I visited a garden-equipment supplier who sells to a large DIY chain. They need a robotic lawn mower for small family gardens, for owners who won't lay a wire round the lawn. It must find its own way and avoid what stands in front of it.

They expect 100,000 a year. It sits in the lower middle of the shelf, and the chain reopens the price every autumn, so cost matters a great deal. Cutting parts that wear must be a common size, changed with a screwdriver.

What they ask:
- 500 m² mown in a day, cutting at least 170 mm wide.
- Cutting height set by hand, from 25 to 50 mm, in steps under 10 mm.
- Slopes of 40 %, and roots and rounded turf edges of 30 mm.
- 55 minutes' mowing on a charge, at 55 W on average.
- At most 600 mm long, 460 mm wide and 320 mm high, and under 12 kg, so that one person can carry it.
- IP66. It lives outdoors in sun and rain, and gets hosed clean.
- EN 50636-2-107 for robotic mowers. After a stop, the cutter must stand within 2 s.

Their dock exists and stays. The mower backs in. Two sprung contacts touch it from the sides, 204 mm above the ground and about 60 mm ahead of its tail. There they meet faces that toe in 15° toward the tail and stand 164 mm apart. The dock's infrared beacon faces the tail at about 200 mm height. It charges 21.6 V lithium packs in 90 minutes.

We have our own moulding shop and assembly lines. Our suppliers cover sheet metal, castings, forgings, machining, powder metal, springs, wire, extrusions, rubber, circuit boards, motors, gears, painting and plating.

The designer's answer:

**1. What the garden asks of the wheels**

I design for 10.6 kg, which is 104 N. On a 40 % slope gravity pulls back with 39 N, and I allow 10 N for rolling in grass. On wheels of 105 mm radius that is 49 x 0.105 / 2 = 2.6 N m each. For strength I take the whole weight on one wheel or one caster.

**2. Steering without tearing the turf**

Two driven rear wheels steer by their difference in speed, and two casters carry the nose. Four driven wheels would grip better, but they scrub the lawn in every turn. Two more motors also add 2 x 0.59 kg before gears and cases, out of a margin of 1.4 kg.

Each caster is an 84 mm ball on one bent 8 mm stainless rod. A fork would give grass a second leg to pack against. With the whole weight on one caster, the rod sees 104 N x 46 mm / 50 mm³ = 96 MPa.

**3. 2.6 N m inside a wheel**

The bought outer-rotor motor gives 0.7 N m. Used directly, it would need 3.7 times its length and weigh about 2.2 kg a wheel. A planetary stage of 19, 35 and 89 teeth multiplies by 4.7 and gives 3 N m rated, 6 N m peak, at 55 rpm or 0.6 m/s.

- Sun and ring are sintered steel. The planets are acetal, 8 mm wide. At peak each carries 6 / (3 x 0.0445) = 45 N at the ring.
- The fixed axle is stainless 420, with a 6002 and a 608 bearing. Its flattened shank sees 104 N x 67 mm / 243 mm³ = 29 MPa.
- A 4 mm steel fork takes the motor's torque, so the plastic clamp round the axle needn't keep it from turning.
- The cable leaves through the hollow axle, so no lead crosses the turning wheel.

**4. One disc, well inside the skirt**

Five pivoting blades, 35 x 18 x 0.6 mm, sweep 191 mm. A rigid bar would pass a stone's blow to the shaft; these swing back. At 3,000 rpm the tips run at 30 m/s, and each blade pulls about 19 N on its M4 shoulder screw. The 88 W motor turns the disc directly.

Two such discs side by side, each kept 110 mm inside the flank, would make the mower about 600 mm wide, against 460 allowed. The price of one central disc is an uncut strip of about 110 mm along walls.

**5. A cutter that floats and can't jam**

The motor hangs in a cup whose tongue rests on a helical cam under a hand knob. Nine positions, 5 mm apart, give 20 to 60 mm. A motor for this would cost more and give the owner little.

The cup may also rise off the cam over a bump. A bump can push up more than 180 mm from the guide rod. A plain bush 45 mm long, at a friction of 0.2, locks once the load is 113 mm away. So one rod has a 45 mm linear ball bearing, and a slot on the second rod only stops rotation. At the 60 mm setting just 6 mm of float is left.

**6. Keeping hands and feet out**

- The guard floats with the disc; its wings and walls end 4 mm below the blades.
- A comb stands under the nose, and six fins under the rear axle.
- The stop button and a removable key act through gates on all nine motor lines, without the controller. They short the windings.
- Each caster can drop 4 mm, which a Hall sensor reads as lifting.

**7. Finding the way**

Satellite positioning replaces the wire; its antenna lies under the rear of the plastic shell. It needs corrections from a reference antenna, which isn't part of the mower. Does the chain want to sell one with each mower, or pay for a correction service? A stereo camera sees obstacles and helps where trees hide the sky. A camera alone would lose its place on an even lawn.

**8. One dry room**

The chassis is a single ASA moulding, 3.5 mm thick, with a walled bay for the boards. A pressed steel chassis would need that bay and every screw post added. The lid closes on 4 mm sponge, squeezed to 2.6 mm under twelve screws. Solid rubber would bow the lid between them. The lamps, camera, antenna and connectors outside the bay are potted or sealed, and a bellows seals the moving cup to the deck.

**9. Charge and dock**

Six 18650 cells give 21.6 V x 3.0 Ah = 64.8 Wh, or 71 minutes at 55 W. Cells of 2.4 Ah would give 56 minutes, which leaves almost nothing for ageing. The pack case has room for a second row. The pack slides out through a door in the tail. Nickel-plated brass strips, 66 mm long and 6.8 mm high, meet the dock's contacts.

**Making, at 100,000 a year**

- Housings, guard, disc, cam and wheels: injection moulded, with draft and even walls. ASA goes on most outer faces, glass-filled PA6 into most loaded brackets, flame-retardant PC-ABS round the cells.
- Tyres: TPE moulded over the rims.
- Motor cases and covers: die-cast aluminium, with bearing seats turned in one chucking.
- Sun, ring, carrier, collars and disc hub: pressed and sintered, so their shapes follow the press.
- Blades, torque forks, contacts and cell links: stamped from strip.
- Axles: turned, milled, hardened and ground. Caster rods: bent and tapped.
- Cable seals, bellows and keypads: pressed rubber. Flat gaskets: die cut.
- Bought: motors, bearings, shaft seals, screws, cells, camera, antenna, vision module and sealed connectors.

**Assembly and service**

1. Fit strips, bumper and comb to the chassis, then cable seals, cam and guide rods.
2. Lower in the cutter; add rod bridge, bellows and guard.
3. Build both hub motors, clamp them into the axle member and screw it under the tail.
4. Fit the casters, boards and tail panel, and plug in the leads.
5. Set the knob's spring and locking wheel on the cam. Close the lid, which already carries keys, camera and stop button, and fit the knob.
6. Plug in the shell's leads, which have slack, and screw the shell on from below.
7. Fit the wheels, then disc and blades from below.
8. Slide in the battery, close its door and insert the key.

A worn blade needs one screw, the battery four. Shell and lid lift off on looped leads.

**Check against the brief**

- No wire: missed until the chain settles where the corrections come from, a reference antenna or a service; then to be tested in gardens.
- Avoids obstacles: equipped for it; to be tested in gardens.
- 500 m² a day: met by calculation. Lanes of 150 mm give 0.15 x 0.6 x 3,300 = 297 m² a charge before turns, so two or three charges, each up to 55 + 112 = 167 minutes with its recharge, or 8.4 hours for three.
- Cutting width: met, 191 mm against at least 170.
- Cutting height: met, 20 to 60 mm in 5 mm steps, for 25 to 50 mm in steps under 10.
- 40 % slope: torque met at 10.6 kg, 2.6 of 3 N m. At the 12 kg limit gravity pulls with 44 N and rolling takes 11 N, which makes 55 x 0.105 / 2 = 2.9 N m, so the motors' heat on a long climb is to be tested. Grip on wet grass is to be tested. The casters carry part of the weight, so the driven wheels need a friction above 39 / 97 = 0.4; how far above has to be worked out, and if wet grass gives less, the cleats must be deeper. Standing still on a slope is missed: there is no holding brake, so a stopped mower creeps down slowly, and with its power off it rolls freely. Each wheel motor needs a spring-applied brake that power releases, good for over 44 x 0.105 / 2 = 2.3 N m at the wheel; its price, room and current have to be worked out.
- 30 mm rounded edges: to be tested. A square 30 mm step needs a push of 3.4 times the caster's load, so I don't promise it. An edge rounded to a 30 mm radius still takes 1.4 times. Whether the rear wheels can push that hard has to be worked out; if not, the casters must be larger.
- 55 minutes at 55 W: to be tested. Cells of 2.4 Ah would have one minute to spare when new, and would miss it when aged. The 3.0 Ah ones, of the same size and 20 A rating, still hold 6 x 3.6 x 3.0 x 0.8 = 51.8 Wh at 80 % of their capacity; they cost more and take longer to charge. New, they leave 21.6 x 3.0 x 60 / 55 - 55 = 16 W for the wheel brakes, but at 80 % just 1.5 W, so the brakes' current decides whether an aged pack still misses.
- Size: met, 525 x 413 x 281 of 600 x 460 x 320 mm without the wheel brakes, which may widen it by 460 - 413 = 47 mm at most.
- Mass: met, 10.6 of 12 kg without the wheel brakes, which must stay under 1.4 kg together.
- IP66: to be tested, for dust as well as jets.
- Sun: not shown. ASA suits it; the other outer plastics must be UV-stabilised grades, which the model doesn't name yet.
- Cutter stop within 2 s: estimated at 0.8 s; to be tested.
- EN 50636-2-107: to be tested, above all with the foot probe.
- Common blades, screwdriver only: met, a standard 35 x 18 x 0.6 mm mower blade on one cross-slotted screw.
- Dock: contact positions met. The strips stand at 200.5 to 207.3 mm for 204, their middle 62 mm ahead of the tail for 60, 164 mm apart at 15°. The beacon's receiver sits at 202 mm for about 200; docking is to be tested.
- 90-minute charge: to be tested with the dock and the 3.0 Ah cells. At a current that fills 2.4 Ah in 90 minutes, they would take 90 x 3.0 / 2.4 = 112 minutes. The dock must average 3.0 / 1.5 = 2 A; can the supplier tell me its current?
- Cost: not costed; parts and tools have to be priced before release.

The model that follows has no wheel brakes. I won't release it until it has them; the source of the corrections can be settled meanwhile.

design.py (build123d, millimetres) builds the pieces and their assembly, and ends with product, the parts list, where each made piece names the folder of its shop programs. Its other words: bodies: what moves as one, the first standing still; joins: how the copies of a body hold; joints: a tree, each at 0 in the pose drawn; stops: copies that meet at the end of a range; couples: gears, screws, belts and cables; followers: pushed along until they touch; rolls: how it runs on the floor; springs: their two ends; cables: drawn only; order: each copy with the way it comes from, and how far; show: about six seconds of the product at work; along: threaded on before the wire is fixed; slings: cloth or cord fast to two bodies; yearly: how many are made in a year; spec: the ratings, loads, sizes and flows of such a product; drives: what moves each axis. Part 1 of 4:

FILE: design.py
"""Robotic lawn mower: two geared hub motors, two casters, one floating blade disc."""
import functools
import math

from build123d import *


# The origin is on the ground under the rear axle; the nose points to -x, the mower's left is -y.
SIDES = (-1, 1)
CUT, KEEP = Mode.SUBTRACT, Mode.INTERSECT
WALL, SKIN_WALL, TUB_WALL = 2.5, 3.0, 3.5  # small mouldings, shell and lid, chassis
GAP = 0.5  # seams between mouldings
BIG, MID, SMALL = 4.2, 3.5, 2.9  # thread-forming screws
PILOT = {BIG: 3.3, MID: 2.7, SMALL: 2.3}
CLEAR = {BIG: 4.6, MID: 3.9, SMALL: 3.2}
BOSS = {BIG: 8.4, MID: 7.2, SMALL: 6.0}
PCB = 1.6
GRIND, CAST_STOCK = 0.1, 0.4  # stock a side, on faces that are ground and on those that are turned after casting

# ---- Skin
# Centre line of the top (x, z), and how it falls away to each side (mm per mm squared)
CROWN = [(-421, 112), (-420, 130), (-418.5, 145), (-414, 158), (-406, 168), (-394, 178), (-377, 188), (-343, 205), (-300, 222),
         (-263, 234), (-215, 245), (-165, 253), (-100, 257), (-50, 255), (10, 249), (55, 242), (80, 237), (92, 234), (99, 228),
         (101.5, 218), (102.5, 204), (103, 190)]
CAMBER = 0.0009
# Flank stations: a point of the lower seam, a point of the upper crease, and how full the flank is between them
FLANK = [((-434, 20, 130), (-423, 15, 176), 0.5), ((-422, 60, 130), (-410, 50, 174), 0.5), ((-412, 92, 129), (-396, 79, 171), 0.6),
         ((-400, 122, 127), (-381, 83, 179), 0.75), ((-382, 151, 127), (-361, 84, 189), 0.78), ((-357, 175, 127), (-340, 85, 199), 0.8),
         ((-325, 193, 130), (-312, 87, 211), 0.8), ((-275, 202, 138), (-268, 88, 226), 0.8), ((-222, 205, 145), (-222, 88, 237), 0.8),
         ((-183, 204, 150), (-190, 88, 242), 0.8), ((-160, 194, 155), (-172, 87, 245), 0.75), ((-143, 172, 166), (-158, 87, 247), 0.6),
         ((-126, 144, 176), (-146, 86, 248), 0.45), ((-108, 122, 182), (-132, 85, 249), 0.35), ((-78, 109, 184), (-100, 82, 251), 0.4),
         ((-10, 91, 190), (-10, 71, 247), 0.7), ((50, 75, 195), (50, 62, 239), 0.8), ((112, 58, 200), (112, 52, 228), 0.8)]
# The seam between shell and chassis seen from the side (x, z); it steps up over the charging rails
SEAM = [(-440, 126), (-400, 127), (-360, 128), (-325, 131), (-275, 138), (-222, 145), (-183, 150), (-160, 156), (-143, 166), (-126, 176), (-108, 182)]
NOTCH_X, NOTCH_Z, WAIST_Z = -4, 214, 192
SHELL_HALF = 205  # a narrow flat at the widest place takes the gate
NOSE_SEAM = [(78, 141), (104, 124)]  # (y, z): the seam rises across the nose
CONSOLE = [(-377, 66, 24), (-265, 73, 200), (-150, 70, 200), (-41, 59, 22)]  # corners (x, y, radius) of the right half
CONSOLE_Z, CONSOLE_SINK = 225, 0.4  # where the console has that size, and how far it lies below the shell
INSERT = [(-335, 126, 2), (-255, 125, 300), (-181, 125, 2), (-195, 151, 6), (-322, 147, 8)]
INSERT_FLANGE = 3.5
# Chassis wall under the seam: (x, y, z) at the seam, lean in degrees, and how far the skirt draws in below its knee
TUB = [(-416, 0, 130, 2, 7), (-414, 48, 130, 2, 7), (-408, 90, 130, 2, 7), (-396, 120, 128, 2, 7), (-378.5, 148, 127, 2, 6), (-354, 171.5, 127, 2, 7),
       (-323, 189.5, 130, 2, 10), (-275, 199.5, 138, 3, 13), (-222, 203, 145, 3, 14), (-184, 202, 150, 3, 14), (-161.5, 193, 155, 3, 12),
       (-144.5, 171, 166, 3, 7), (-127.5, 143, 176, 3, 4), (-109, 121, 182, 4, 4), (-78, 107.5, 184, 6, 4), (-10, 89.5, 190, 8, 4),
       (50, 73.5, 195, 7, 4), (112, 56.5, 200, 5, 4)]
SKIRT_Z, KNEE_Z, SKIRT_RIM = 54, 88, 10
CHIN = [(-330, SKIRT_Z - 1), (-425, 71)]  # the skirt rises toward the nose
CHIN_STEPS = (100, 120, 140)  # y of the steps across the skirt's rim, on each side of the comb
GRIP = [(72, 100), (92, 52)]  # (y, z): hand hold under the nose
BUMPER = [(72, 106), (98, 86)]  # (y, z): lower edge of the bumper band
BUMPER_END, BUMPER_PROUD = -322, 4
STRIP = [(-304, 121.5), (-214, 132.5)]  # ends (x, z) of the yellow strips
STRIP_PEGS = [(-290, 197, 123), (-228, 202, 131)]
RAIL = ((42, 77.5), -15, 78, 196)  # charging rail: middle of the flank (x, y), its angle in plan, length, underside
RAIL_PROUD, CONTACT_Z, CONTACT_T, CONTACT_SIZE = 3.5, 210.5, 0.8, (33, 6.8)  # the contact's half length and height come last
LEDGE_Z = NOTCH_Z - 0.2  # top of the cap on each rail
CONTACT_FACE, CONTACT_TABS, CONTACT_SCREW_Y, CONTACT_REACH = RAIL_PROUD + 0.3 + CONTACT_T, (-22, 22), -10, -14.5

# ---- Chassis
DECK_Z, DECK_FRONT, DECK_REAR = 121.5, -390, -34.4
FLOOR_Z = DECK_Z + TUB_WALL
TAIL_Z, SKIRT_END, TAIL_X = 83, -58, 84
BAY = [(-386, 66, 20), (-338, 131, 25), (-160, 131, 20), (-115, 70, 20), (-33, 65, 5)]  # the sealed bay's wall
PAN = [(-366, 76, 12), (-333, 123, 18), (-164, 123, 14), (-113, 52, 6)]  # raised part of the lid
RIM_Z, LID_Z, PAN_Z = 157.4, 160, 177
# Ears of the lid: the screw (x, y), and the way that the ear points
LID_EARS = [(x, s * y, s * a) for s in SIDES
            for x, y, a in ((-379.5, 90.5, 143.5), (-310, 140.5, 90), (-238, 140.5, 90), (-174, 140.5, 90), (-124, 98, 36.5), (-80, 77.5, 86.5))]
LID_SCREWS, GUSSET_H = [ear[:2] for ear in LID_EARS], 13
LAMP_X, LAMP_Y, LAMP_PITCH, LAMP_GLAND = -258, 107, 44, (-212, 90)  # side lamps on the lid, under the shoulder windows
LAMP_SCREWS = [(LAMP_X + u * LAMP_PITCH / 2, s * LAMP_Y) for s in SIDES for u in SIDES]
GLAND_D = {"camera": 16, "lamp": 10}  # each hole passes its lead's plug
SHELL_SCREWS = [(x, s * y, z) for s in SIDES for x, y, z in ((-346, 139, 146), (-262, 165, 160), (-190, 163, 168), (20, 54, 205))]
SEAL_Y, SEAL_Z, SEAL_W = 51, 128, 14  # cable seals in the bay's rear wall
SEAL_HOLES = [(133, 5), (140, 5), (146.5, 3), (151.5, 3)]  # (z, diameter)
BOARD_X, BOARD_Y, BOARD_Z, BOARD_LENGTH, BOARD_WIDTHS = -217, 82, 138, 114, (84, 68)  # drive board, main board
BOARD_HOLES = [(a * 51, b * 28) for a in SIDES for b in SIDES]
SPEAKER, VENT = (-356, -12), (-352, 36)
BUMPER_SCREWS, BUMPER_TAB_Z = [(-403, s * 34) for s in SIDES], 125
HOOK_Y, HOOK_Z, HOOK_CATCH = (147, 153), (110, 111.8), (-374.2, -371.4)  # snap hook near each end of the bumper, and its two ledges
DRAINS = [(x, s * y) for s in SIDES for x, y in ((-300, 178), (-170, 175), (-85, 90.5))]  # out of the hollow skirt
WHEEL_HOLE = 17  # passes a wheel motor's plug
COMB_SCREWS, COMB_TEETH, COMB_PITCH = [(-402, s * 56) for s in SIDES], 10, 14

# ---- Tail, battery
PANEL_X, DOOR_X = 99, 104.7
MOUTH = (40, 99, 164)  # battery tunnel: half width, floor, roof
TUNNEL_END, STEP_X, STEP_Z = -24.5, 3, 150
DOOR_SCREWS = [(s * 38, z) for s in SIDES for z in (89, 174)]
PANEL_SCREWS = [(s * 20, z) for s in SIDES for z in (90, 174)]
KEY_Y, KEY_Z = -38, 203
TAIL_ARCH = [(50, NOTCH_Z - GAP, 0), (47, 224.5, 6)]  # (y, z): the tail panel rises into the shell
WINDOW = (-26, 39, 193, 221)  # infrared window: y from, y to, z from, z to
PACK_X, PACK_Y, PACK_Z, PACK_WALL = (-23, 98), 38, (100.2, 140, 148, 162), 2.9  # heights: floor, seam, low top, high top
CELL_X, CELL_Z, CELLS = -10, 113, 6  # six 18650 cells in series
CELL_PITCH, PLUG_Z = 19, 156
ANTENNA, ANTENNA_Z = (20, 0), 230
CHARGE_SOCKET, ANTENNA_SOCKET, SOCKET_H, PLUG_H = (30, -12), (30, 12), 14, 24  # on the tunnel's roof, for the leads of the shell
LUG_T = 0.6  # ring terminal under a contact's front screw

# ---- Console
SPINE = [(-338, 52, 8), (-274, 52, 4), (-262, 43, 6), (-140, 41, 20), (-110, 22, 10)]
SPINE_TOP = [(-345, 242), (-270, 254), (-200, 264), (-150, 268), (-100, 268)]
CAP = [(-340, 57, 9), (-273, 57, 3), (-264, 47, 3)]
FOOT = [(-358, 20, 0), (-369, 23, 2), (-369, 49, 8), (-331, 50, 0)]
FOOT_SCREWS, FOOT_Z = [(-353, s * 35) for s in SIDES], 203
SPINE_SCREWS, SPINE_Z = [(-200, s * 24) for s in SIDES], (241, 249)
SPINE_SEAL_Z = SPINE_Z[1] - 0.75  # floor of the O-ring round each of those screws
CAMERA_SCREWS, CAMERA_Z, CAMERA_GLAND = [(-300, s * 38) for s in SIDES], 226, (-284, 18)
GLAND_Z = (219, 232)
RAIN, RAIN_PINS, RAIN_Z = [(-259, 24, 2), (-238, 16, 2)], [(-251, s * 4) for s in SIDES], 254
STOP = [(-165, 13, 3), (-143, 31, 4), (-123, 18, 3)]
STOP_X, STOP_TOP, STOP_FLANGE, STOP_TRAVEL, STOP_WELL = -143, 273, 262.5, 3, 245
STOP_PIVOT, STOP_ARM, TRUNNION, STOP_TIP_R = (-180, STOP_FLANGE - 2), 12, 3.4, 3.2  # (x, z), half width of the arm, diameter, radius of the stem's tip
STOP_ANGLE = round(math.degrees(math.asin(STOP_TRAVEL / (STOP_X + STOP_TIP_R - STOP_PIVOT[0]))), 1)
STOP_SEAT, GUTTER_END = 256, (-228, 243)  # the spring's seat; (x, z) where the well's drain runs out on the console
KEY_XS, KEYS_Y, KEY_BOARD_Z = (-83, -63), 44, 241
KEY_BOARD_SCREWS = [(-148, s * 36) for s in SIDES]
KEY_FRAME_SCREWS = [(x, s * y) for s in SIDES for x, y in ((-72, 29), (-98, KEYS_Y))]
KEY_FRAME, KEY_FRAME_T, KEY_FRAME_H = [(-105, 54, 4), (-48, 54, 16)], 3, 15
LIGHTS = [(-106 - 7 * k, -49) for k in range(4)]

# ---- Cutter and its lift, drawn at 40 mm cutting height
DISC_X, CUT_Z, DISC_R, BLADE_R, BLADES = -165, 40, 81, 72, 5
BLADE, BLADE_HOLE, BLADE_BORE, BLADE_BEVEL = (35, 18, 0.6), 6, 5.7, 20  # standard mower blade: length, width, thickness; its holes lie 6 from the middle
HUB_SCREW_R, HUB_Z = 14, 47
GUARD = [(-87, 48, 12), (-67, 86, 20), (-63, 146, 8), (-7, 151, 20), (45, 98, 40), (99, 55, 4)]
GUARD_WING = [(-59, 108, 6), (-57, 141, 5), (-9, 145, 14), (28, 105, 3)]
GUARD_WALL = [(8, 112.5), (54.2, 86.7, 30), (93, 54.5, 1), (94.8, 56.5, 1), (55.7, 89, 32.7), (8, 115.6)]  # runs on from each wing, inside the skirt's waist
GUARD_LOW, WING_RAMP = CUT_Z - 4, [(-60, 57), (-34, CUT_Z - 4)]  # wings and walls end below the blades
GUARD_Z, CUP_Z, CUP_TOP, CUP_R = 57, 61, 180, 32.3
MOTOR_D, MOTOR_L, MOTOR_PCD = 57, 60, 40
RODS, ROD_D, ROD_Z = [(-118, s * 24) for s in SIDES], 8, (125, 234)  # guide rods of the cutter
BUSH_L, BUSH_SEAT = 6, 5  # depth and radius of the 10 H7 seat of a flanged plain bush 8 x 10
LIFT_BUSH, LIFT_BUSH_Z = (15, 45), 158  # diameter and length of the linear ball bearing LM8LUU, and its foot
SOCKET_Z, SLEEVE_Z, BRIDGE_Z, BRIDGE_Y = 135.5, (156.5, 202), 229, 59
BELLOWS_R, BELLOWS_HOLES, DECK_HOLE = 54, (6, 12), 74  # the screws' circle, their number and first angle
KNOB_X, KNOB_TOP, KNOB_PRESS, STEPS, STEP_MM = -74, 281, 4, 9, 5
CAM_R, CAM_Z, CAM_TOP, LOCK_Z = (22.5, 26), 150, 220, 246

# ---- Casters
CASTER_X, CASTER_Y, CASTER_R, CASTER_HALF, TRAIL = -302, 99, 42, 31, 24
STEM_D, STEM_BEND, STEM_DROP, STEM_TAP, COLLAR = 8, 12, 4, 10, (12, 7.92)
STEM = [(TRAIL, 24, CASTER_R), (TRAIL, -44, CASTER_R), (11, -44, 86), (0, 0, 97), (0, 0, 146)]
MOUNT_Z, MOUNT_R, MOUNT_SCREW_R, MOUNT_EARS = (116, 141), 40, 35, (90, 180, 270)  # the screws lie clear of the wheel
TOWER_TOP, SENSOR_Z, SENSOR_HOLES = 155, 164, (-11, 11)

# ---- Drive wheels; along a wheel's own z, sizes are distances from the mower's middle
AXLE_Z, WHEEL_R, TREAD_R, RIM_R, TYRE, CLEATS = 105, 105, 93, 88, (149, 174, 199), 16
TAB_ANGLES = (15, 135, 255)
MODULE, SUN, PLANET, RING, GEAR_Z = 1, 19, 35, 89, (168.8, 176.8)  # 4.7 : 1
ORBIT, PIN_D, PIN_SPIGOT = MODULE * (SUN + PLANET) / 2, 5, 4
AXLE_FLATS, JOINT_Z, WEB_Z, LUG_R = (90, 107), 144, 152, 60
ARM_HALF, ARM_Z = 27, 72  # half width and underside of the axle member's arms
PLATE_Y, PLATE_T = AXLE_FLATS[0] + 0.2, 4  # the steel plate that takes a motor's torque
TAIL_FIN, TAIL_FINS, FIN_PITCH = [(2, 66), (24, 37), (45, 37), (50, 81)], 6, 16  # comb under the axle member: (x, z) of a fin
MEMBER_SCREWS = [(x, s * y) for s in SIDES for x, y in ((-20, 54), (39, 49))]
CAP_SCREWS, SLIT_Z = [(s * 14.5, 103) for s in SIDES], AXLE_Z + 0.4


# ---------------------------------------------------------------- shapes that the pieces are built from
def tan(degrees):
    return math.tan(math.radians(degrees))


def polar(radius, degrees, x=0.0, y=0.0):
    return x + radius * math.cos(math.radians(degrees)), y + radius * math.sin(math.radians(degrees))


def both(half):
    """Corners (x, y, radius) on the +y side, completed by their mirror images."""
    return [*half, *((c[0], -c[1], *c[2:]) for c in reversed(half) if c[1])]


def across(half):
    """Corners on the +x side of a sketch, completed by their mirror images."""
    return [*half, *((-c[0], *c[1:]) for c in reversed(half) if c[0])]


def rect(x0, x1, y0, y1, radius=0.0):
    return [(x0, y0, radius), (x1, y0, radius), (x1, y1, radius), (x0, y1, radius)]


def hexagon(flats, radius=0.0):
    """One corner is clipped, so that it goes together one way only."""
    side = flats / math.sqrt(3)
    return [(0.8 * side, 0.2 * flats, radius), *((*polar(side, 60 * k), radius) for k in range(1, 6)), (0.8 * side, -0.2 * flats, radius)]


def shifted(corners, grow):
    """The same corners, moved outward by grow, with their radii."""
    if sum(a[0] * b[1] - b[0] * a[1] for a, b in zip(corners, corners[1:] + corners[:1])) < 0:
        corners = corners[::-1]
    points, out = [Vector(c[0], c[1]) for c in corners], []
    for k, corner in enumerate(corners):
        a, b = (points[k] - points[k - 1]).normalized(), (points[(k + 1) % len(points)] - points[k]).normalized()
        p = points[k] + Vector(a.Y + b.Y, -a.X - b.X) * (grow / (1 + a.dot(b)))
        radius = corner[2] if len(corner) > 2 else 0
        out.append((p, radius and max(radius + grow * math.copysign(1, a.cross(b).Z), 0.2), a, b))
    return out


def outline(corners, grow=0.0, z=0.0):
    """A closed wire of lines and corner arcs."""
    stops, up = [], Vector(0, 0, z)
    for p, radius, a, b in shifted(list(corners), grow):
        half = math.acos(max(-1, min(1, a.dot(b)))) / 2
        reach = radius * math.tan(half)
        stops.append((p - a * reach + up, p + (b - a).normalized() * radius * (1 / math.cos(half) - 1) + up if radius else None, p + b * reach + up))
    edges = []
    for (start, middle, end), following in zip(stops, stops[1:] + stops[:1]):
        edges += [Edge.make_three_point_arc(start, middle, end)] if middle else []
        edges.append(Edge.make_line(end, following[0]))
    return Wire(edges)


def stack(corners, levels, at=Plane.XY):
    """A solid through one outline at several (height, grow) levels."""
    return at.location * Solid.make_loft([outline(corners, grow, z) for z, grow in levels], ruled=True)


def prism(corners, z0, z1, grow=0.0, draft=1.0, at=Plane.XY):
    """An extrusion that has its size at z0 and narrows toward z1 by the draft."""
    if not draft:
        return at.location * Solid.extrude(Face(outline(corners, grow, z0)), (0, 0, z1 - z0))
    return stack(corners, [(z0, grow), (z1, grow - abs(z1 - z0) * tan(draft))], at)


def turned(profile, x=0.0, y=0.0, at=Plane.XY):
    """A solid of revolution from corners (radius, z) or (radius, z, fillet)."""
    face = Plane.XZ.location * Face(outline(profile))
    return at.location * Pos(x, y) * Solid.revolve(face, 360, Axis.Z)


def post(x, y, z0, z1, d, draft=0.0, at=Plane.XY):
    """A round boss or hole, d across at z0, narrowing toward z1 by the draft."""
    return turned([(0, z0), (d / 2, z0), (d / 2 - abs(z1 - z0) * tan(draft), z1), (0, z1)], x, y, at)


def rib(a, b, z0, z1, thick, draft=0.5, at=Plane.XY):
    """A straight wall from a to b, so thick at z0."""
    side = Vector(a[1] - b[1], b[0] - a[0]).normalized() * thick / 2
    return prism([(p[0] + s * side.X, p[1] + s * side.Y) for p, s in ((a, 1), (a, -1), (b, -1), (b, 1))], z0, z1, draft=draft, at=at)


def around(shape, count, start=0.0):
    return [shape.rotate(Axis.Z, start + 360 * k / count) for k in range(count)]


def mirrored(shape):
    return shape.mirror(Plane.XZ)


SIDE = Plane((0, 0, 0), (1, 0, 0), (0, -1, 0))  # sketches in (x, z), heights along -y
END = Plane((0, 0, 0), (0, 1, 0), (1, 0, 0))  # sketches in (y, z), heights along +x


def chords(points):
    run = [0.0]
    for a, b in zip(points, points[1:]):
        run.append(run[-1] + (b - a).length)
    return run


def sampled(points, run, parts=2):
    """Points, tangents and parameters along a spline through the points."""
    curve = Edge.make_spline(points, parameters=run).geom_adaptor()
    marks = [a + (b - a) * k / parts for a, b in zip(run, run[1:]) for k in range(parts)] + run[-1:]
    return [Vector(curve.Value(u)) for u in marks], [Vector(curve.DN(u, 1)).normalized() for u in marks], marks


@functools.cache
def crown(inset=0.0):
    """All that lies under the top surface, or under one so far inside it."""
    line = [Vector(x, 0, z) for x, z in CROWN]
    points, ways, run = sampled(line, chords(line))
    sections = []
    for y in (-215, 0, 215):
        depth = inset * math.hypot(1, 2 * CAMBER * y)
        row = [p + Vector(w.Z, 0, -w.X) * depth + Vector(CAMBER * y * y * (p.X + 100) / -320 * abs(p.X + 100) / 320, y, -CAMBER * y * y) for p, w in zip(points, ways)]
        feet = [row[-1], Vector(row[-1].X, y, 60 - inset), Vector(row[0].X, y, 60 - inset), row[0]]
        sections.append(Wire([Edge.make_spline(row, parameters=run), *(Edge.make_line(a, b) for a, b in zip(feet, feet[1:]))]))
    return Solid.make_loft(sections)


def flank_point(station, t):
    """A point between seam (t = 0) and crease (t = 1)."""
    seam, crease, full = Vector(station[0]), Vector(station[1]), station[2]
    blend = lambda a, b: 3 * a * t if t < 0 else 3 * a * t * (1 - t) ** 2 + 3 * b * t * t * (1 - t) + t ** 3
    inward, upward = blend((1 - full) / 3, 2 / 3 - 0.15 * full), blend(1 / 3, 2 / 3 + 0.1 * full)
    return seam + Vector((crease.X - seam.X) * inward, (crease.Y - seam.Y) * inward, (crease.Z - seam.Z) * upward)


def closed_ring(row, run):
    other = [Vector(p.X, -p.Y, p.Z) for p in row]
    return Wire([Edge.make_spline(row, parameters=run), Edge.make_line(row[-1], other[-1]), Edge.make_spline(other, parameters=run), Edge.make_line(other[0], row[0])])


@functools.cache
def flanks(inset=0.0):
    """All that lies between the two flanks of the shell, or so far inside them."""
    run = chords([flank_point(s, 0.35) for s in FLANK])
    rows = []
    for k in range(-1, 9):
        points, ways, marks = sampled([flank_point(s, k / 7) for s in FLANK], run)
        above = sampled([flank_point(s, k / 7 + 0.01) for s in FLANK], run)[0]
        rows.append([p - (q - p).cross(w).normalized() * inset for p, q, w in zip(points, above, ways)])
    rings = [closed_ring(row, marks) for row in rows]
    floor, roof = (closed_ring([Vector(p.X, p.Y, z) for p in row], marks) for row, z in ((rows[0], 70 - inset), (rows[-1], 300 + inset)))
    walls = [Shell.make_loft(rings), Shell.make_loft([floor, rings[0]], True), Shell.make_loft([rings[-1], roof], True)]
    return Solid(Shell([Face(floor), Face(roof), *(f for w in walls for f in w.faces())])).fix()


@functools.cache
def skin(inset=0.0):
    return (crown(inset) & flanks(inset)).solid()


@functools.cache
def under_seam(lift=0.0):
    """All that lies below the seam between shell and chassis."""
    line = [Vector(x, -260, z + lift) for x, z in SEAM]
    steps = [line[-1], *(Vector(x, -260, z + lift) for x, z in ((NOTCH_X - lift, WAIST_Z), (NOTCH_X + 3 - lift, NOTCH_Z), (160, NOTCH_Z), (160, 0), (SEAM[0][0], 0))),
             line[0]]
    body = Solid.extrude(Face(Wire([Edge.make_spline(line), *(Edge.make_line(a, b) for a, b in zip(steps, steps[1:]))])), (0, 520, 0))
    return body + prism(across([*NOSE_SEAM, (NOSE_SEAM[1][0], 100)]), SEAM[0][0], -396, lift, 0, END)


def tub_ring(z, inset):
    """The chassis wall's outline at one height."""
    line = [Vector(x, y) for x, y, *_ in TUB]
    whole = [Vector(p.X, -p.Y) for p in line[:0:-1]] + line
    run, row = chords(whole), []
    for p, way, (_, _, top, lean, tuck) in zip(whole, sampled(whole, run, 1)[1], TUB[:0:-1] + TUB):
        drawn_in = (top - max(z, KNEE_Z)) * tan(lean) + tuck * max(KNEE_Z - z, 0) / (KNEE_Z - SKIRT_Z)
        row.append(p + Vector(way.Y, -way.X) * drawn_in + Vector(0, 0, z))
    points, ways, marks = sampled(row, run)
    row = [p + Vector(w.Y, -w.X) * inset for p, w in zip(points, ways)]
    return Wire([Edge.make_spline(row, parameters=marks), Edge.make_line(row[-1], row[0])])


@functools.cache
def tub(inset=0.0):
    """The chassis as a solid block, or what lies so far inside its wall."""
    return Solid.make_loft([tub_ring(z, inset) for z in (SKIRT_Z + inset, KNEE_Z, 230)], ruled=True)


def boss(x, y, tip, root, screw, at=Plane.XY):
    """A screw boss, thinnest at its tip."""
    return post(x, y, tip, root, BOSS[screw], -0.5, at)


def pilot(x, y, mouth, floor, screw, at=Plane.XY):
    """The drafted hole for a thread-forming screw, with its lead-in."""
    r, way = PILOT[screw] / 2, math.copysign(1, floor - mouth)
    return turned([(0, mouth), (r + 0.4, mouth), (r, mouth + 0.5 * way), (r, mouth + 2 * way), (r - (abs(floor - mouth) - 2) * tan(0.6), floor), (0, floor)], x, y, at)


def gear_face(teeth, addendum=1.0, dedendum=1.25, backlash=0.08):
    """An involute wheel of 20 degrees, with a tooth on +x."""
    pitch = MODULE * teeth / 2
    base, tip, root = pitch * math.cos(math.radians(20)), pitch + addendum * MODULE, pitch - dedendum * MODULE
    involute = lambda r: math.degrees(math.tan(a := math.acos(min(base / r, 1))) - a)
    half = lambda r: 90 / teeth - math.degrees(backlash / 2 / pitch) + involute(pitch) - involute(r)
    low, edges = max(base, root), []
    for k in range(teeth):
        at = lambda r, side, n=k: polar(r, 360 * n / teeth + side * half(r))
        for side in SIDES:
            edges.append(Edge.make_three_point_arc(at(low, side), at((low + tip) / 2, side), at(tip, side)))
            edges += [Edge.make_line(at(root, side), at(low, side))] if low > root else []
        edges += [Edge.make_line(at(tip, -1), at(tip, 1)), Edge.make_line(at(root, 1), at(root, -1, k + 1))]
    return Face(Wire.combine(edges)[0])


# ---------------------------------------------------------------- shell and trim
def console_block(grow=0.0):
    return stack(both(CONSOLE), [(z, grow + (CONSOLE_Z - z) * tan(1.5)) for z in (LID_Z + 1 + min(grow, 0), 280)])


def insert_block(grow=0.0):
    return stack(INSERT, [(150, grow + 0.7), (240, grow - 0.7)])


def rail_place(side):
    """The charging rail's frame: x along the flank, y outward."""
    (x, y), angle = RAIL[:2]
    return Location((x, side * y, 0), (0, 0, angle if side > 0 else 180 - angle))


CONTACT_SCREWS = [tuple((rail_place(s) * Pos(u, CONTACT_SCREW_Y)).position)[:2] for s in SIDES for u in CONTACT_TABS]
ANTENNA_SCREWS = [(ANTENNA[0] + s * 30, 0) for s in SIDES]


def tail_arch():
    """The opening in the shell's rear face."""
    return prism(across([(TAIL_ARCH[0][0] + 1, NOTCH_Z - 5), TAIL_ARCH[1]]), TAIL_X + 4, 130, GAP, 0, END)


def make_shell():
    with BuildPart() as shell:
        add(skin())
        add(skin(SKIN_WALL), mode=CUT)
        add(under_seam(), mode=CUT)
        add(prism(rect(-440, 120, -SHELL_HALF, SHELL_HALF), 100, 280, draft=0), mode=KEEP)
        add([console_block(GAP), insert_block(), mirrored(insert_block()), tail_arch()], mode=CUT)
        seats = [(x, y, z, BIG) for x, y, z in SHELL_SCREWS] + [(x, y, LEDGE_Z - 0.8, SMALL) for x, y in CONTACT_SCREWS] + [(x, y, ANTENNA_Z, SMALL) for x,
                y in ANTENNA_SCREWS]
        add((skin(SKIN_WALL / 2) & Compound([boss(x, y, z, 262, screw) for x, y, z, screw in seats])).solids())
        add((skin(SKIN_WALL + 0.5) & Compound([pilot(x, y, z, z + 11 * PILOT[screw], screw) for x, y, z, screw in seats])).solids(), mode=CUT)
    return shell.part


def make_right_insert():
    """Tinted shoulder window, bonded by its flange under the shell."""
    with BuildPart() as window:
        add(flanks(0.3) & insert_block(INSERT_FLANGE))
        add(flanks(SKIN_WALL + 1.3), mode=CUT)
        add(insert_block(INSERT_FLANGE + 2) - insert_block(-0.25) - flanks(SKIN_WALL + 0.1), mode=CUT)
    return window.part


def make_left_insert():
    with BuildPart() as window:
        add(make_right_insert())
        mirror(about=Plane.XZ, mode=Mode.REPLACE)
    return window.part


def under_bumper():
    return prism([(-430, 88), (-345, 86, 12), (BUMPER_END + 1, 122), (BUMPER_END + 1, 60), (-430, 60)], -220, 220, draft=0, at=SIDE)


def hook_steps(back, wider, gap=0.0):
    """Two square ledges in the slanting wall, closed at x = back."""
    (y0, y1), (x0, x1), middle = (HOOK_Y[0] - wider, HOOK_Y[1] + wider), (x + gap for x in HOOK_CATCH), sum(HOOK_Y) / 2 - gap
    return [(back, y0), (x0, y0), (x0, middle), (x1, middle), (x1, y1), (back, y1)]


def hook_relief():
    """The room over the hook's arm, up to its barb."""
    return prism(hook_steps(-390, 0.1, 0.25), HOOK_Z[1], 200, draft=0)


def hook_window(x0, x1):
    return prism(rect(HOOK_Y[0] - 0.4, HOOK_Y[1] + 0.4, HOOK_Z[0] - 1.2, HOOK_Z[1] + 0.3), x0, x1, draft=0, at=END)


def make_bumper():
    with BuildPart() as bumper:
        add(tub(-BUMPER_PROUD) & prism(both([(-430, 210), (BUMPER_END, 210)]), 150, 70, draft=0))
        add(under_seam(-GAP), mode=KEEP)
        add(under_bumper(), mode=CUT)
        add(prism(across([*BUMPER, (BUMPER[1][0], 60)]), -430, -380, 1, 1, END), mode=CUT)
        add(tub(-GAP), mode=CUT)
        (y0, y1), (low, high) = HOOK_Y, HOOK_Z
        hook = prism([(-385, low - 0.2), (-360, low + 0.1), (-360, high - 0.6), (-365.5, high + 0.95), (-385, high + 1.15)], -y0, -y1, draft=0, at=SIDE)
        hook = (hook & prism(rect(y0, y1, low - 5, high + 5), -385, -360, draft=0.6, at=END) & tub(-2)) - hook_relief()
        add([hook, mirrored(hook)])
        for x, y in BUMPER_SCREWS:  # tabs that reach in through the chassis' rim
            add(prism(rect(y - 6, y + 6, BUMPER_TAB_Z - 0.15, BUMPER_TAB_Z + 3), -417.5, x + 6, draft=0.5, at=END))
            add(post(x, y, BUMPER_TAB_Z - 1, BUMPER_TAB_Z + 4, CLEAR[MID]), mode=CUT)
    return bumper.part


def make_right_strip():
    (x0, z0), (x1, z1) = STRIP
    with BuildPart() as strip:
        add(prism([(x0 - 5, z0 - 5.5, 3), (x1 + 7, z1 - 4.5, 3), (x1 + 3, z1 + 5, 3), (x0 - 5, z0 + 4.5, 3)], -190, -210, 0.8, 4, SIDE))
        add(tub(-4), mode=KEEP)
        add(tub(-0.1), mode=CUT)
        add([post(x, z, -y - 2, 4 - y, 3.9, 0.6, SIDE) for x, y, z in STRIP_PEGS])
    return strip.part


def make_left_strip():
    with BuildPart() as strip:
        add(make_right_strip())
        mirror(about=Plane.XZ, mode=Mode.REPLACE)
    return strip.part


def make_nose_comb():
    """Ribbed hand hold under the nose; it also combs the grass."""
    (half, top), back = GRIP[0], DECK_FRONT - 1
    with BuildPart() as comb:
        add(prism(both([(-414, 30, 200), (-410, half - 3.5, 2), (back, half - 3.5, 0)]), top, top - 3))
        add(rib((back - 1.6, 4 - half), (back - 1.6, half - 4), top - 2, 64, 3))
        teeth = [rib((-410, y), (back - 1, y), top - 2, 65, 2.4) for y in (COMB_PITCH * (k - (COMB_TEETH - 1) / 2) for k in range(COMB_TEETH))]
        slope = prism([(-412, 84), (-398, 64), (-412, 60)], -80, 80, draft=0, at=SIDE)
        add([tooth - slope for tooth in teeth])
        add([post(x, y, top, top - 3, CLEAR[MID]) for x, y in COMB_SCREWS], mode=CUT)
    return comb.part


def make_charge_contact():
    """A plated strip along the rail, with two tabs that are screwed up into the shell."""
    face, t, (half, height) = CONTACT_FACE, CONTACT_T, CONTACT_SIZE
    with BuildPart() as contact:
        add(prism(rect(-half, half, CONTACT_Z - 10, CONTACT_Z - 10 + height), t - face, -face, draft=0, at=SIDE))
        for u in CONTACT_TABS:
            bend = [(face, CONTACT_Z - 4), (face, CONTACT_Z, 2 * t), (CONTACT_REACH, CONTACT_Z), (CONTACT_REACH, CONTACT_Z - t), (face - t, CONTACT_Z - t, t),
                    (face - t, CONTACT_Z - 4)]
            add(prism(bend, u - 4, u + 4, draft=0, at=END))
            add(post(u, CONTACT_SCREW_Y, CONTACT_Z, CONTACT_Z - t, CLEAR[SMALL]), mode=CUT)
    return contact.part


def make_rail_cap():
    """Closes the step between charging rail and shell, and carries the contact."""
    half, low = RAIL[2] / 2, CONTACT_Z - CONTACT_T
    plan = across([(half + 3, CONTACT_REACH), (half + 3, 0.5, 1), (half - 1, RAIL_PROUD + 0.2, 2)])
    with BuildPart() as cap:
        add(stack(plan, [(low, 0), (LEDGE_Z - 1, -0.04), (LEDGE_Z, -0.7)]))
        add(prism(rect(-half, half, CONTACT_REACH - 1, RAIL_PROUD - 2.5), low, LEDGE_Z - 2.2, draft=3), mode=CUT)
        for u in CONTACT_TABS:
            add(prism(rect(u - 4.2, u + 4.2, 0, CONTACT_FACE), low, CONTACT_Z, draft=0), mode=CUT)
            add(post(u, CONTACT_SCREW_Y, CONTACT_Z, LEDGE_Z - 1, 8))
            add([post(u, CONTACT_SCREW_Y, CONTACT_Z, LEDGE_Z, CLEAR[SMALL]), post(u, CONTACT_SCREW_Y, LEDGE_Z - 0.8, LEDGE_Z, BOSS[SMALL] + 0.4)], mode=CUT)
    return cap.part


# ---------------------------------------------------------------- chassis
def deck_hollow(grow=0.0):
    """The space under the deck, in which casters and cutter work."""
    rings = [Pos(0, 0, z - SKIRT_Z) * tub_ring(SKIRT_Z, SKIRT_RIM - grow + (z - SKIRT_Z) * tan(1.5)) for z in (40, DECK_Z + grow)]
    return Solid.make_loft(rings, ruled=True) & prism(rect(DECK_FRONT, DECK_REAR, -250, 250), DECK_Z + 10, 30, grow - 0.26, -1.5)


def under_chin(lift=0.0):
    return prism([*CHIN, (CHIN[1][0], 40), (CHIN[0][0], 40)], -250, 250, lift, 0, SIDE)


@functools.cache
def hull(inset=0.0):
    """The chassis without its fittings; with an inset, the room inside it."""
    under_tail = prism([(SKIRT_END - 12, 40), (SKIRT_END, TAIL_Z), (200, TAIL_Z), (200, 40)], -250, 250, inset, 0, SIDE)
    grip = prism(across([(GRIP[0][0], GRIP[0][1], 5), GRIP[1]]), -430, -372, inset, 0, END)
    behind = prism([(TAIL_X - 1.15 * inset, 60), (TAIL_X - 0.6 * inset, 240), (200, 240), (200, 60)], -250, 250, draft=0, at=SIDE)
    rails = [rail_place(s) * prism(rect(-RAIL[2] / 2, RAIL[2] / 2, -15, RAIL_PROUD, 4), 229, RAIL[3] + inset, 0.3 - inset) for s in SIDES]
    return (tub(inset) + rails - behind - under_tail - under_chin(inset) - grip - deck_hollow(inset)).solid()


def caster_tower(inset=0.0):
    return turned([(0, DECK_Z + 1 - inset), (22.5 - inset, DECK_Z + 1 - inset), (17 - inset, TOWER_TOP - inset, 3 - inset / 2), (0, TOWER_TOP - inset)])


CASTER_PLACES = [(CASTER_X, s * CASTER_Y) for s in SIDES]
MOUNT_SCREWS = [polar(MOUNT_SCREW_R, a, x, y) for x, y in CASTER_PLACES for a in MOUNT_EARS]
BELLOWS_SCREWS = [polar(BELLOWS_R, BELLOWS_HOLES[1] + 360 * k / BELLOWS_HOLES[0], DISC_X) for k in range(BELLOWS_HOLES[0])]
BOARD_SCREWS = [(BOARD_X + u, s * BOARD_Y + v) for s in SIDES for u, v in BOARD_HOLES]
SENSOR_SCREWS = [(x + u, y) for x, y in CASTER_PLACES for u in SENSOR_HOLES]


def shell_tower(x, y, top, inset=0.0):
    """A hollow post up to one of the shell's bosses; its screw goes in from below."""
    foot = DECK_Z if x < DECK_REAR else TAIL_Z
    return post(x, y, top - 1.2 * inset, foot + 1 - inset, 14.8 - 2 * inset, -0.6)


def tunnel_window():
    half, floor, roof = MOUTH
    return prism(rect(-half - 3, half + 3, floor - 3, roof + 3, 8), TAIL_X - 6, TAIL_X + 1, draft=-1, at=END)


def make_chassis():
    with BuildPart() as chassis:
        add(hull())
        add(hull(TUB_WALL), mode=CUT)
        add(under_seam(-GAP), mode=KEEP)
        add(prism(rect(NOTCH_X + 3, 100, -120, 120), 220, CONTACT_Z - CONTACT_T - 0.2, draft=2), mode=CUT)
        # Wall of the sealed bay, with a notch for each cable seal
        wall = prism(both(BAY), FLOOR_Z - 1, RIM_Z, 1.65, 0.7) - prism(both(BAY), RIM_Z + 1, FLOOR_Z - 2, -1.22, 0.7)
        add(wall - [prism(rect(-40, -26, s * SEAL_Y - SEAL_W / 2, s * SEAL_Y + SEAL_W / 2), SEAL_Z, RIM_Z + 1, draft=-1) for s in SIDES])
        # Stiffening ribs on the deck
        add([rib((x, -130), (x, 130), FLOOR_Z - 1, FLOOR_Z + 8, 2.2) for x in (-255, -228)] + [rib((-385, s * 58), (-228, s * 36), FLOOR_Z - 1, FLOOR_Z + 8, 2.2)
                for s in SIDES])
        add([rib((x, s * 132), (x, s * y), FLOOR_Z - 1, FLOOR_Z + 9, 2.2) for x, y in ((-285, 174), (-222, 177)) for s in SIDES])
        # Towers for casters and shell, the cam's pivot, the speaker's seat
        add([Pos(x, y) * caster_tower() for x, y in CASTER_PLACES] + [shell_tower(*s) for s in SHELL_SCREWS])
        add(turned([(7.4, FLOOR_Z - 1), (9.8, FLOOR_Z - 1), (9.7, FLOOR_Z + 7.5), (9.2, FLOOR_Z + 8), (7.6, FLOOR_Z + 8)], KNOB_X))
        add(turned([(18.1, FLOOR_Z - 1), (20.4, FLOOR_Z - 1), (20.3, FLOOR_Z + 3), (18.2, FLOOR_Z + 3)], *SPEAKER))
        add([turned([(3.96, FLOOR_Z - 1), (7, FLOOR_Z - 1), (6.8, SOCKET_Z), (4.4, SOCKET_Z), (3.96, SOCKET_Z - 0.8)], *p) for p in RODS])
        # Screw bosses: (place, tip, root, screw, mouth of the hole, its floor)
        grip = GRIP[0][1]
        seats = [*((p, LID_Z, FLOOR_Z - 1, BIG, LID_Z, LID_Z - 16) for p in LID_SCREWS),
                 *((p, BOARD_Z, FLOOR_Z - 1, SMALL, BOARD_Z, FLOOR_Z) for p in BOARD_SCREWS),
                 *((p, SENSOR_Z, TOWER_TOP - 1, SMALL, SENSOR_Z, TOWER_TOP) for p in SENSOR_SCREWS),
                 *((p, DECK_Z + 13, FLOOR_Z - 1, MID, DECK_Z, DECK_Z + 11) for p in MOUNT_SCREWS + BELLOWS_SCREWS),
                 *((p, BUMPER_TAB_Z, grip + 1, MID, BUMPER_TAB_Z, grip + 3) for p in BUMPER_SCREWS),
                 *((p, grip + 13, grip + 1, MID, grip, grip + 11) for p in COMB_SCREWS),
                 *((p, TAIL_Z + 16, TAIL_Z + 1, BIG, TAIL_Z, TAIL_Z + 14) for p in MEMBER_SCREWS)]
        add([boss(*p, tip, root, screw) for p, tip, root, screw, *_ in seats] + [boss(y, z, PANEL_X - WALL, TAIL_X - 1, MID, END) for y, z in PANEL_SCREWS])
        add([pilot(*p, mouth, end, screw) for p, _, _, screw, mouth, end in seats] + [pilot(y, z, PANEL_X - WALL, TAIL_X + 0.5, MID, END) for y, z in PANEL_SCREWS],
            mode=CUT)
        add([post(*p, DECK_Z - 1, LID_Z - 18, 5.2, 1) for p in LID_SCREWS], mode=CUT)
        add([Pos(x, y) * caster_tower(WALL) for x, y in CASTER_PLACES] + [shell_tower(*s, WALL) for s in SHELL_SCREWS], mode=CUT)
        add([post(x, y, z, z - 3.5, CLEAR[BIG]) for x, y, z in SHELL_SCREWS], mode=CUT)
        # Openings: cutter, sound, vent, drains, bumper tabs and hooks, pegs, wheel cables, battery tunnel
        through = lambda x, y, d, z=DECK_Z: post(x, y, z - 0.5, z + TUB_WALL + 0.5, d)
        add([through(DISC_X, 0, DECK_HOLE), through(*VENT, 5), through(*SPEAKER, 3), *(through(*polar(9, 60 * k, *SPEAKER), 3) for k in range(6))], mode=CUT)
        add([through(x, 0, 6, TAIL_Z) for x in (-20, 66)], mode=CUT)
        add([prism(rect(-420, -410, y - 6.5, y + 6.5), BUMPER_TAB_Z - 0.4, 150, draft=-1) for _, y in BUMPER_SCREWS], mode=CUT)
        add([post(x, z, s * 190, s * 210, 4, at=SIDE) for x, _, z in STRIP_PEGS for s in SIDES] + [post(0, AXLE_Z, s * 66, s * 85, WHEEL_HOLE, at=SIDE) for s in SIDES],
            mode=CUT)
        catch = hook_window(-385, -366) + prism(hook_steps(-367, 0.4), HOOK_Z[1], 135, draft=-0.7)
        add([catch, mirrored(catch), *(through(x, y, 3, SKIRT_Z) for x, y in DRAINS)], mode=CUT)
        add([tunnel_window(), prism(rect(TAIL_X - 6, TAIL_X + 1, -53, 53), 184, 230, draft=-2)], mode=CUT)
        add([rib((-415, s * (y + 14)), (-350, s * (y - 22)), 50, 80, 2.5, 1) & under_chin(0.8) for y in CHIN_STEPS for s in SIDES], mode=CUT)
    return chassis.part


LID_GASKET_HALF, LID_GASKET_T = 2.4, 4


def make_lid_gasket():
    """Closed-cell EPDM sponge (ASTM D1056 2A2), soft enough to seal between the screws.
    It is wider than the lid's channel, which holds it. The rim squeezes it by a third."""
    with BuildPart() as gasket:
        add(prism(both(BAY), 0, LID_GASKET_T, LID_GASKET_HALF, 0))
        add(prism(both(BAY), 0, LID_GASKET_T, -LID_GASKET_HALF, 0), mode=CUT)
    return gasket.part


def make_cable_seal():
    """Slides down over the wall; the lid's gasket closes on its top."""
    # A knife cut from the top through all four holes lets the cables in with their plugs on; the wall squeezes it shut
    with BuildPart() as seal:
        top = SEAL_W / 2 + (RIM_Z - SEAL_Z) * tan(1)
        add(prism(across([(SEAL_W / 2 + 0.65, SEAL_Z), (top + 0.65, RIM_Z)]), -2, 2, draft=0, at=END))
        add([prism(rect(-9, 9, SEAL_Z - 2, LID_Z - 5.5, 1), s * 1.7, s * 3.2, draft=0, at=END) for s in SIDES])
        add([post(0, z, -4, 4, d, at=END) for z, d in SEAL_HOLES], mode=CUT)
    return seal.part


# ---------------------------------------------------------------- lid with the console
@functools.cache
def lid_body(inset=0.0):
    """Pan and hood of the lid; with an inset, the room under them."""
    pan = prism(both(PAN), LID_Z + 1 - inset, PAN_Z - inset, 0.14 * inset - inset, 8)
    return (pan + (console_block(-inset) & crown(CONSOLE_SINK + inset))).solid()


def keypad_outline(x=0.0, y=0.0):
    return rect(x - 20, x + 20, y - 9, y + 9, 8)


def key_outline(x, y):
    return rect(x - 6, x + 6, y - 4, y + 4, 3.5)


KEYPAD_X, KEYPAD_TOP, KEYPAD_FLANGE = sum(KEY_XS) / 2, KEY_BOARD_Z + 8.5, 2


def lid_ear():
    """A lug on the flange, with two gussets that run up to the lid's wall; x points outward from the screw."""
    plate = prism(both([(-10, 13), (6.2, 7.5, 2.5)]), LID_Z, LID_Z + WALL)
    side = prism([(-24, LID_Z + 1), (4, LID_Z + 1), (4, LID_Z + 4), (-9.5, LID_Z + GUSSET_H), (-24, LID_Z + GUSSET_H)], -9, 9, draft=0, at=SIDE)
    return plate + [side & rib((-25, s * 6), (3.5, s * 6), LID_Z, LID_Z + GUSSET_H + 1, 2.3, 0.6) for s in SIDES]


def gutter(wall=0.0):
    """Drains the stop button's well forward, under the spine."""
    (x, z), top = GUTTER_END, 262
    fall = prism([(STOP_X + 1, STOP_WELL - wall), (x - 1, z - wall), (x - 1, top), (STOP_X + 1, top)], -9, 9, draft=0, at=SIDE)
    return fall & rib((STOP_X, 0), (x, 0), z - 3, top, 4.4 + 2 * wall, -1)


def make_lid():
    """Closes the sealed bay; the top of its hood is the console."""
    with BuildPart() as lid:
        add(stack(both(BAY), [(LID_Z - 5, 4.2), (LID_Z, 4.3), (LID_Z + WALL, 4.25)]))
        add(prism(both(BAY), LID_Z - 6, LID_Z, 2.3) - prism(both(BAY), LID_Z + 1, LID_Z - 7, -2.1), mode=CUT)
        add(prism(both(BAY), LID_Z - 6, LID_Z, -4.1), mode=CUT)
        add([Location((x, y, 0), (0, 0, angle)) * lid_ear() for x, y, angle in LID_EARS])
        add(lid_body())
        add(lid_body(SKIN_WALL), mode=CUT)
        # Inside: bosses of the key board, seats of the keypads, the ribs that lock the knob
        inside = [boss(x, y, KEY_BOARD_Z, 260, SMALL) for x, y in KEY_BOARD_SCREWS + KEY_FRAME_SCREWS]
        seat = KEY_BOARD_Z + 0.8 * KEYPAD_FLANGE
        inside += [prism(keypad_outline(KEYPAD_X, s * KEYS_Y), seat, 260, draft=-0.6) - prism(keypad_outline(KEYPAD_X, s * KEYS_Y), KEY_BOARD_Z, 261, -1.45, 0.6)
                   for s in SIDES]
        inside += [Pos(KNOB_X, 0) * r for r in around(rib((13.5, 0), (19, 0), LOCK_Z - 2.5, 260, 2.3, -0.5), STEPS)]
        add((crown(CONSOLE_SINK + WALL / 2) & Compound(inside)).solids())
        # Two ribs carry the blow on the stop button; two sockets steady the cutter's guide rods
        braces = [rib((STOP_X + s * 5.5, -67.3), (STOP_X + s * 5.5, 67.3), KEY_BOARD_Z + 2.6, 260, 1.7, -0.5) for s in SIDES]
        braces += [post(RODS[0][0], s * BRIDGE_Y, BRIDGE_Z + 7.3, 260, 8.2, -0.5) + rib((RODS[0][0], s * BRIDGE_Y), (RODS[0][0], s * 65), BRIDGE_Z + 7.3, 260, 1.8, -0.5)
                   for s in SIDES]
        add([s for brace in [*braces, gutter(2.2)] for s in (crown(CONSOLE_SINK + WALL / 2) & brace).solids()])
        add([turned([(0, BRIDGE_Z + 7.3), (3.1, BRIDGE_Z + 7.3), (2.5, BRIDGE_Z + 8.1), (2.37, 249), (0, 249)], RODS[0][0], s * BRIDGE_Y) for s in SIDES], mode=CUT)
        # Knob collar with the 22 H8 seat of its seal
        add(turned([(7.2, LOCK_Z), (9.6, LOCK_Z), (9.8, 252.6), (13.3, 252.6), (13.1, 259.5), (7.2, 259.5)], KNOB_X))
        add(turned([(0, LOCK_Z - 1), (7.2, LOCK_Z - 1), (7.1, 255), (11, 255), (11, 259), (11.4, 259.6), (0, 259.6)], KNOB_X), mode=CUT)
        # Stop button: its drained well with the spring's seat, and the cradles of its trunnions
        add(turned([(0, STOP_WELL - 2.2), (7.3, STOP_WELL - 2.2), (7.5, 253), (8.8, 253), (8.7, STOP_SEAT + 1.2), (0, STOP_SEAT + 1.2)], STOP_X))
        add([post(STOP_X, 0, STOP_WELL, 258, 10.4, -0.5), post(STOP_X, 0, STOP_SEAT, 258, STOP_SPRING[0] + 0.6, -2), gutter()], mode=CUT)
        (px, pz), r = STOP_PIVOT, TRUNNION / 2 + 0.1
        add([prism(rect(px - 4.2, px + 4.2, s * (STOP_ARM + 0.2), s * (STOP_ARM + 3.2), 0.5), 249, pz + 1.2, draft=0.6) for s in SIDES])
        add([post(px, pz, -20, 20, 2 * r, at=SIDE), prism([(px - r, pz), (px + r, pz), (px + r + 0.4, pz + 2), (px - r - 0.4, pz + 2)], -20, 20, draft=0, at=SIDE)], mode=CUT)
        # Seats of spine, camera and lamps, and the glands of their leads
        blind = [(p, FOOT_Z, MID, 11.5) for p in FOOT_SCREWS] + [(p, CAMERA_Z, SMALL, 9) for p in CAMERA_SCREWS]
        add([boss(*p, PAN_Z - 11, PAN_Z - 1, SMALL) for p in LAMP_SCREWS])
        add([pilot(*p, PAN_Z, PAN_Z - 9, SMALL) for p in LAMP_SCREWS], mode=CUT)
        add([post(LAMP_GLAND[0], s * LAMP_GLAND[1], PAN_Z - SKIN_WALL - 1, PAN_Z + 1, GLAND_D["lamp"]) for s in SIDES], mode=CUT)
        add([turned([(0, z), (BOSS[screw] / 2, z), (BOSS[screw] / 2 + 0.1, z - 6), (BOSS[screw] / 2 - 0.1, z - deep - 2), (0, z - deep - 2)], *p) for p, z, screw,
             deep in blind])
        add([turned([(0, SPINE_Z[0]), (4.3, SPINE_Z[0]), (4.4, 245.5), (4.3, SPINE_Z[1]), (3, SPINE_Z[1]), (3, SPINE_SEAL_Z), (0, SPINE_SEAL_Z)], *p)
             for p in SPINE_SCREWS])
        (low, high), r = GLAND_Z, GLAND_D["camera"] / 2
        add(turned([(0, low), (r + 2.3, low), (r + 2.5, (low + high) / 2), (r + 2.3, high), (0, high)], *CAMERA_GLAND))
        add([pilot(*p, z, z - deep, screw) for p, z, screw, deep in blind] + [pilot(*p, KEY_BOARD_Z, KEY_BOARD_Z + 9, SMALL) for p in KEY_BOARD_SCREWS + KEY_FRAME_SCREWS],
            mode=CUT)
        add([post(*p, *SPINE_Z, CLEAR[MID]) for p in SPINE_SCREWS] + [post(*p, LID_Z, LID_Z + WALL, CLEAR[BIG]) for p in LID_SCREWS], mode=CUT)
        add(turned([(0, low), (r, low), (r, low + 6), (r + 0.1, high - 0.6), (r + 0.6, high), (0, high)], *CAMERA_GLAND), mode=CUT)
        add([prism(key_outline(x, s * KEYS_Y), KEYPAD_TOP + 0.5, 258, 0.3, 0) for x in KEY_XS for s in SIDES] + [post(x, y, 250, 258, 2.5) for x, y in LIGHTS], mode=CUT)
        # One tick for each cutting height
        ticks = [Pos(KNOB_X, 0) * t for t in around(rib((21.5, 0), (26, 0), 260, 250, 1.2, 0), STEPS, 180)]
        add((Compound(ticks) - crown(CONSOLE_SINK + 0.4)).solids(), mode=CUT)
    return lid.part

def make_keypad():
    """Two silicone keys. A ring under the lid locates it, and squeezes its flange by a fifth against the key board."""
    with BuildPart() as pad:
        add([prism(keypad_outline(), KEY_BOARD_Z, KEY_BOARD_Z + KEYPAD_FLANGE), prism(keypad_outline(), KEY_BOARD_Z, KEYPAD_TOP, -1.55, 0.6)])
        add(prism(keypad_outline(), KEY_BOARD_Z, KEYPAD_TOP - 1, -2.7, 0.6), mode=CUT)
        for x in KEY_XS:
            add(stack(key_outline(x - KEYPAD_X, 0), [(KEYPAD_TOP - 0.5, 0), (255.2, -0.1), (255.8, -0.8)]))
            add(post(x - KEYPAD_X, 0, KEYPAD_TOP - 0.5, KEY_BOARD_Z + 2.4, 3.6, 2))
    return pad.part


def make_key_frame():
    """Backs the key board under both keypads: their 100 N each bend it by less than 0.1 of the 0.4 squeeze"""
    top, edge = KEY_BOARD_Z - PCB, both(KEY_FRAME)
    web, low = top - KEY_FRAME_T, top - KEY_FRAME_H
    with BuildPart() as frame:
        add(prism(edge, top, low))
        add(prism(edge, web, low, -2.4, -1), mode=CUT)
        add(post(KNOB_X, 0, top - 1, low, 43.6, 1))
        add([rib((x, -52.5), (x, 52.5), top - 1, low, 2.4, 1) for x in KEY_XS])
        add([post(KNOB_X, 0, top, low, 38.8, -1), *(post(*p, top, web, CLEAR[SMALL]) for p in KEY_FRAME_SCREWS)], mode=CUT)
    return frame.part


def make_light_guide():
    """Carries the four battery lights up to the console. The pipes have room in their holes, which the glue fills."""
    with BuildPart() as guide:
        add(prism(rect(LIGHTS[-1][0] - 3, LIGHTS[0][0] + 3, LIGHTS[0][1] - 2.5, LIGHTS[0][1] + 2.5, 1), 247, 245))
        add([post(x, y, 246, 254, 2.35, 0.55) for x, y in LIGHTS])
    return guide.part


# ---------------------------------------------------------------- camera spine and stop button
@functools.cache
def spine_top(inset=0.0):
    """All that lies under the spine's arched top."""
    sections = []
    for y in (-70, 0, 70):
        row = [Vector(x, y, z - inset - 0.002 * y * y) for x, z in SPINE_TOP]
        feet = [row[-1], Vector(row[-1].X, y, 170 - inset), Vector(row[0].X, y, 170 - inset), row[0]]
        sections.append(Wire([Edge.make_spline(row), *(Edge.make_line(a, b) for a, b in zip(feet, feet[1:]))]))
    return Solid.make_loft(sections)


def spine_block(grow=0.0):
    return stack(both(SPINE), [(z, grow + (235 - z) * tan(2.5)) for z in (190 + grow, 280)])


def foot_slope(inset=0.0):
    """All that lies under the sloping face of the spine's foot."""
    return prism([(-375, 202), (-325, 226), (-325, 180), (-375, 180)], -60, 60, -inset, 0, SIDE)


def weep_notch():
    """Lets the water from under the spine out at the middle of its foot"""
    return prism(rect(FOOT[0][0] - 4, FOOT[0][0] + 5, -6, 6), 190, 203, draft=3)


@functools.cache
def spine_body(inset=0.0):
    dimple = prism(both(RAIN), RAIN_Z - inset, 270, inset - 1, -20)
    return ((spine_block(-inset) & spine_top(inset)) + (prism(both(FOOT), 185 - inset, 230, 1 - inset, 3) & foot_slope(inset)) - dimple).solid()


WINDOW_X, WINDOW_HALF, WINDOW_Z = -338, 42, 221.5
WINDOW_PLANE = Plane((WINDOW_X - (235 - WINDOW_Z) * tan(2.5), 0, WINDOW_Z), (0, 1, 0), (1, 0, -tan(2.5)))


def make_spine():
    with BuildPart() as spine:
        add(spine_body())
        add(spine_body(WALL), mode=CUT)
        add(crown(CONSOLE_SINK - 0.15), mode=CUT)
        # Raised band behind the rain sensor
        add((prism(both([(-232, 21, 2), (-170, 12, 2)]), 255, 272, draft=5) & spine_top(-0.7)) - spine_top(1))
        # Groove round the rain sensor; on the foot, a raised bar between two sunk fields
        groove = prism(both(RAIN), 250, 266, 4.2, 0) - prism(both(RAIN), 250, 266, 2.8, 0)
        add((groove & prism(rect(RAIN[0][0] + 2, -220, -40, 40), 250, 266, draft=0)) - spine_top(0.6), mode=CUT)
        add((prism(rect(-355, -344, -17, 17, 1.5), 205, 222, draft=3) & foot_slope(-0.9)) - foot_slope(1))
        add([prism(rect(-365, -344, s * 26, s * 45, 3), 200, 222, draft=-3) - foot_slope(0.7) for s in SIDES] + [weep_notch()], mode=CUT)
        # Collar of the stop button, pads over its trunnions, rear bosses, cups of the two front screws
        (px, pz), r = STOP_PIVOT, TRUNNION / 2 + 0.1
        pads = [rib((px, s * (STOP_ARM + 0.8)), (px, s * (STOP_ARM + 4)), pz + r, 270, 3, -2) for s in SIDES]
        add((spine_top(WALL / 2) & Compound([prism(both(STOP), STOP_FLANGE, 272, 2.8, -1), *pads, *(boss(*p, SPINE_Z[1], 272, MID) for p in SPINE_SCREWS)])).solids())
        add((spine_body(WALL / 2) & Compound([post(*p, FOOT_Z, 225, 12, -1) for p in FOOT_SCREWS])).solids())
        add([prism(both(STOP), STOP_FLANGE, 275, 0.75, -1), *(pilot(*p, SPINE_Z[1], 260.5, MID) for p in SPINE_SCREWS)], mode=CUT)
        add([post(*p, FOOT_Z + 2.3, 225, 7.6, -1) for p in FOOT_SCREWS] + [post(*p, FOOT_Z, FOOT_Z + 3, CLEAR[MID]) for p in FOOT_SCREWS], mode=CUT)
        # Camera well, open at the top and toward the window
        add(prism(rect(WINDOW_X - 1, -277, -WINDOW_HALF, WINDOW_HALF), WINDOW_Z, 270, draft=-1), mode=CUT)
        add([post(*p, RAIN_Z + 1, RAIN_Z - 4, 2.1) for p in RAIN_PINS], mode=CUT)
    return spine.part


def make_camera_cap():
    """Roof of the camera, with a brim against sun and rain."""
    with BuildPart() as cap:
        add(prism(both(CAP), 225, 265, 0.6, 2) & spine_top(-WALL - 0.1))
        add(spine_top(3), mode=CUT)
        add(spine_block(0.3) & spine_top(-0.1), mode=CUT)
        marks = [prism(rect(-306, -304, -14, 14, 0.9), 240, 262, draft=0), *(post(-272, s * 34, 240, 262, 4) for s in SIDES)]
        add((Compound(marks) - spine_top(0.6 - WALL)).solids(), mode=CUT)
    return cap.part


def make_camera_window():
    """Goes into the spine's front from inside; its flange is bonded."""
    with BuildPart() as window:
        add(prism(across([(WINDOW_HALF - 0.1, 0.15), (WINDOW_HALF + 0.2, 17.8), (20, 20.4), (0, 21.2)]), 0.3, 2.7, draft=0, at=WINDOW_PLANE))
        add(prism(rect(-WINDOW_HALF - 1.8, WINDOW_HALF + 1.8, 0.15, 14.5), 2.65, 3.9, draft=0, at=WINDOW_PLANE))
    return window.part


RAIN_PIN = [(0, -6), (0.8, -6), (1.02, -5.6), (1.02, 0), (1.8, 0), (1.8, 1), (1.5, 1.3), (0, 1.3)]


def make_rain_pin():
    with BuildPart() as pin:
        add(turned(RAIN_PIN))
    return pin.part
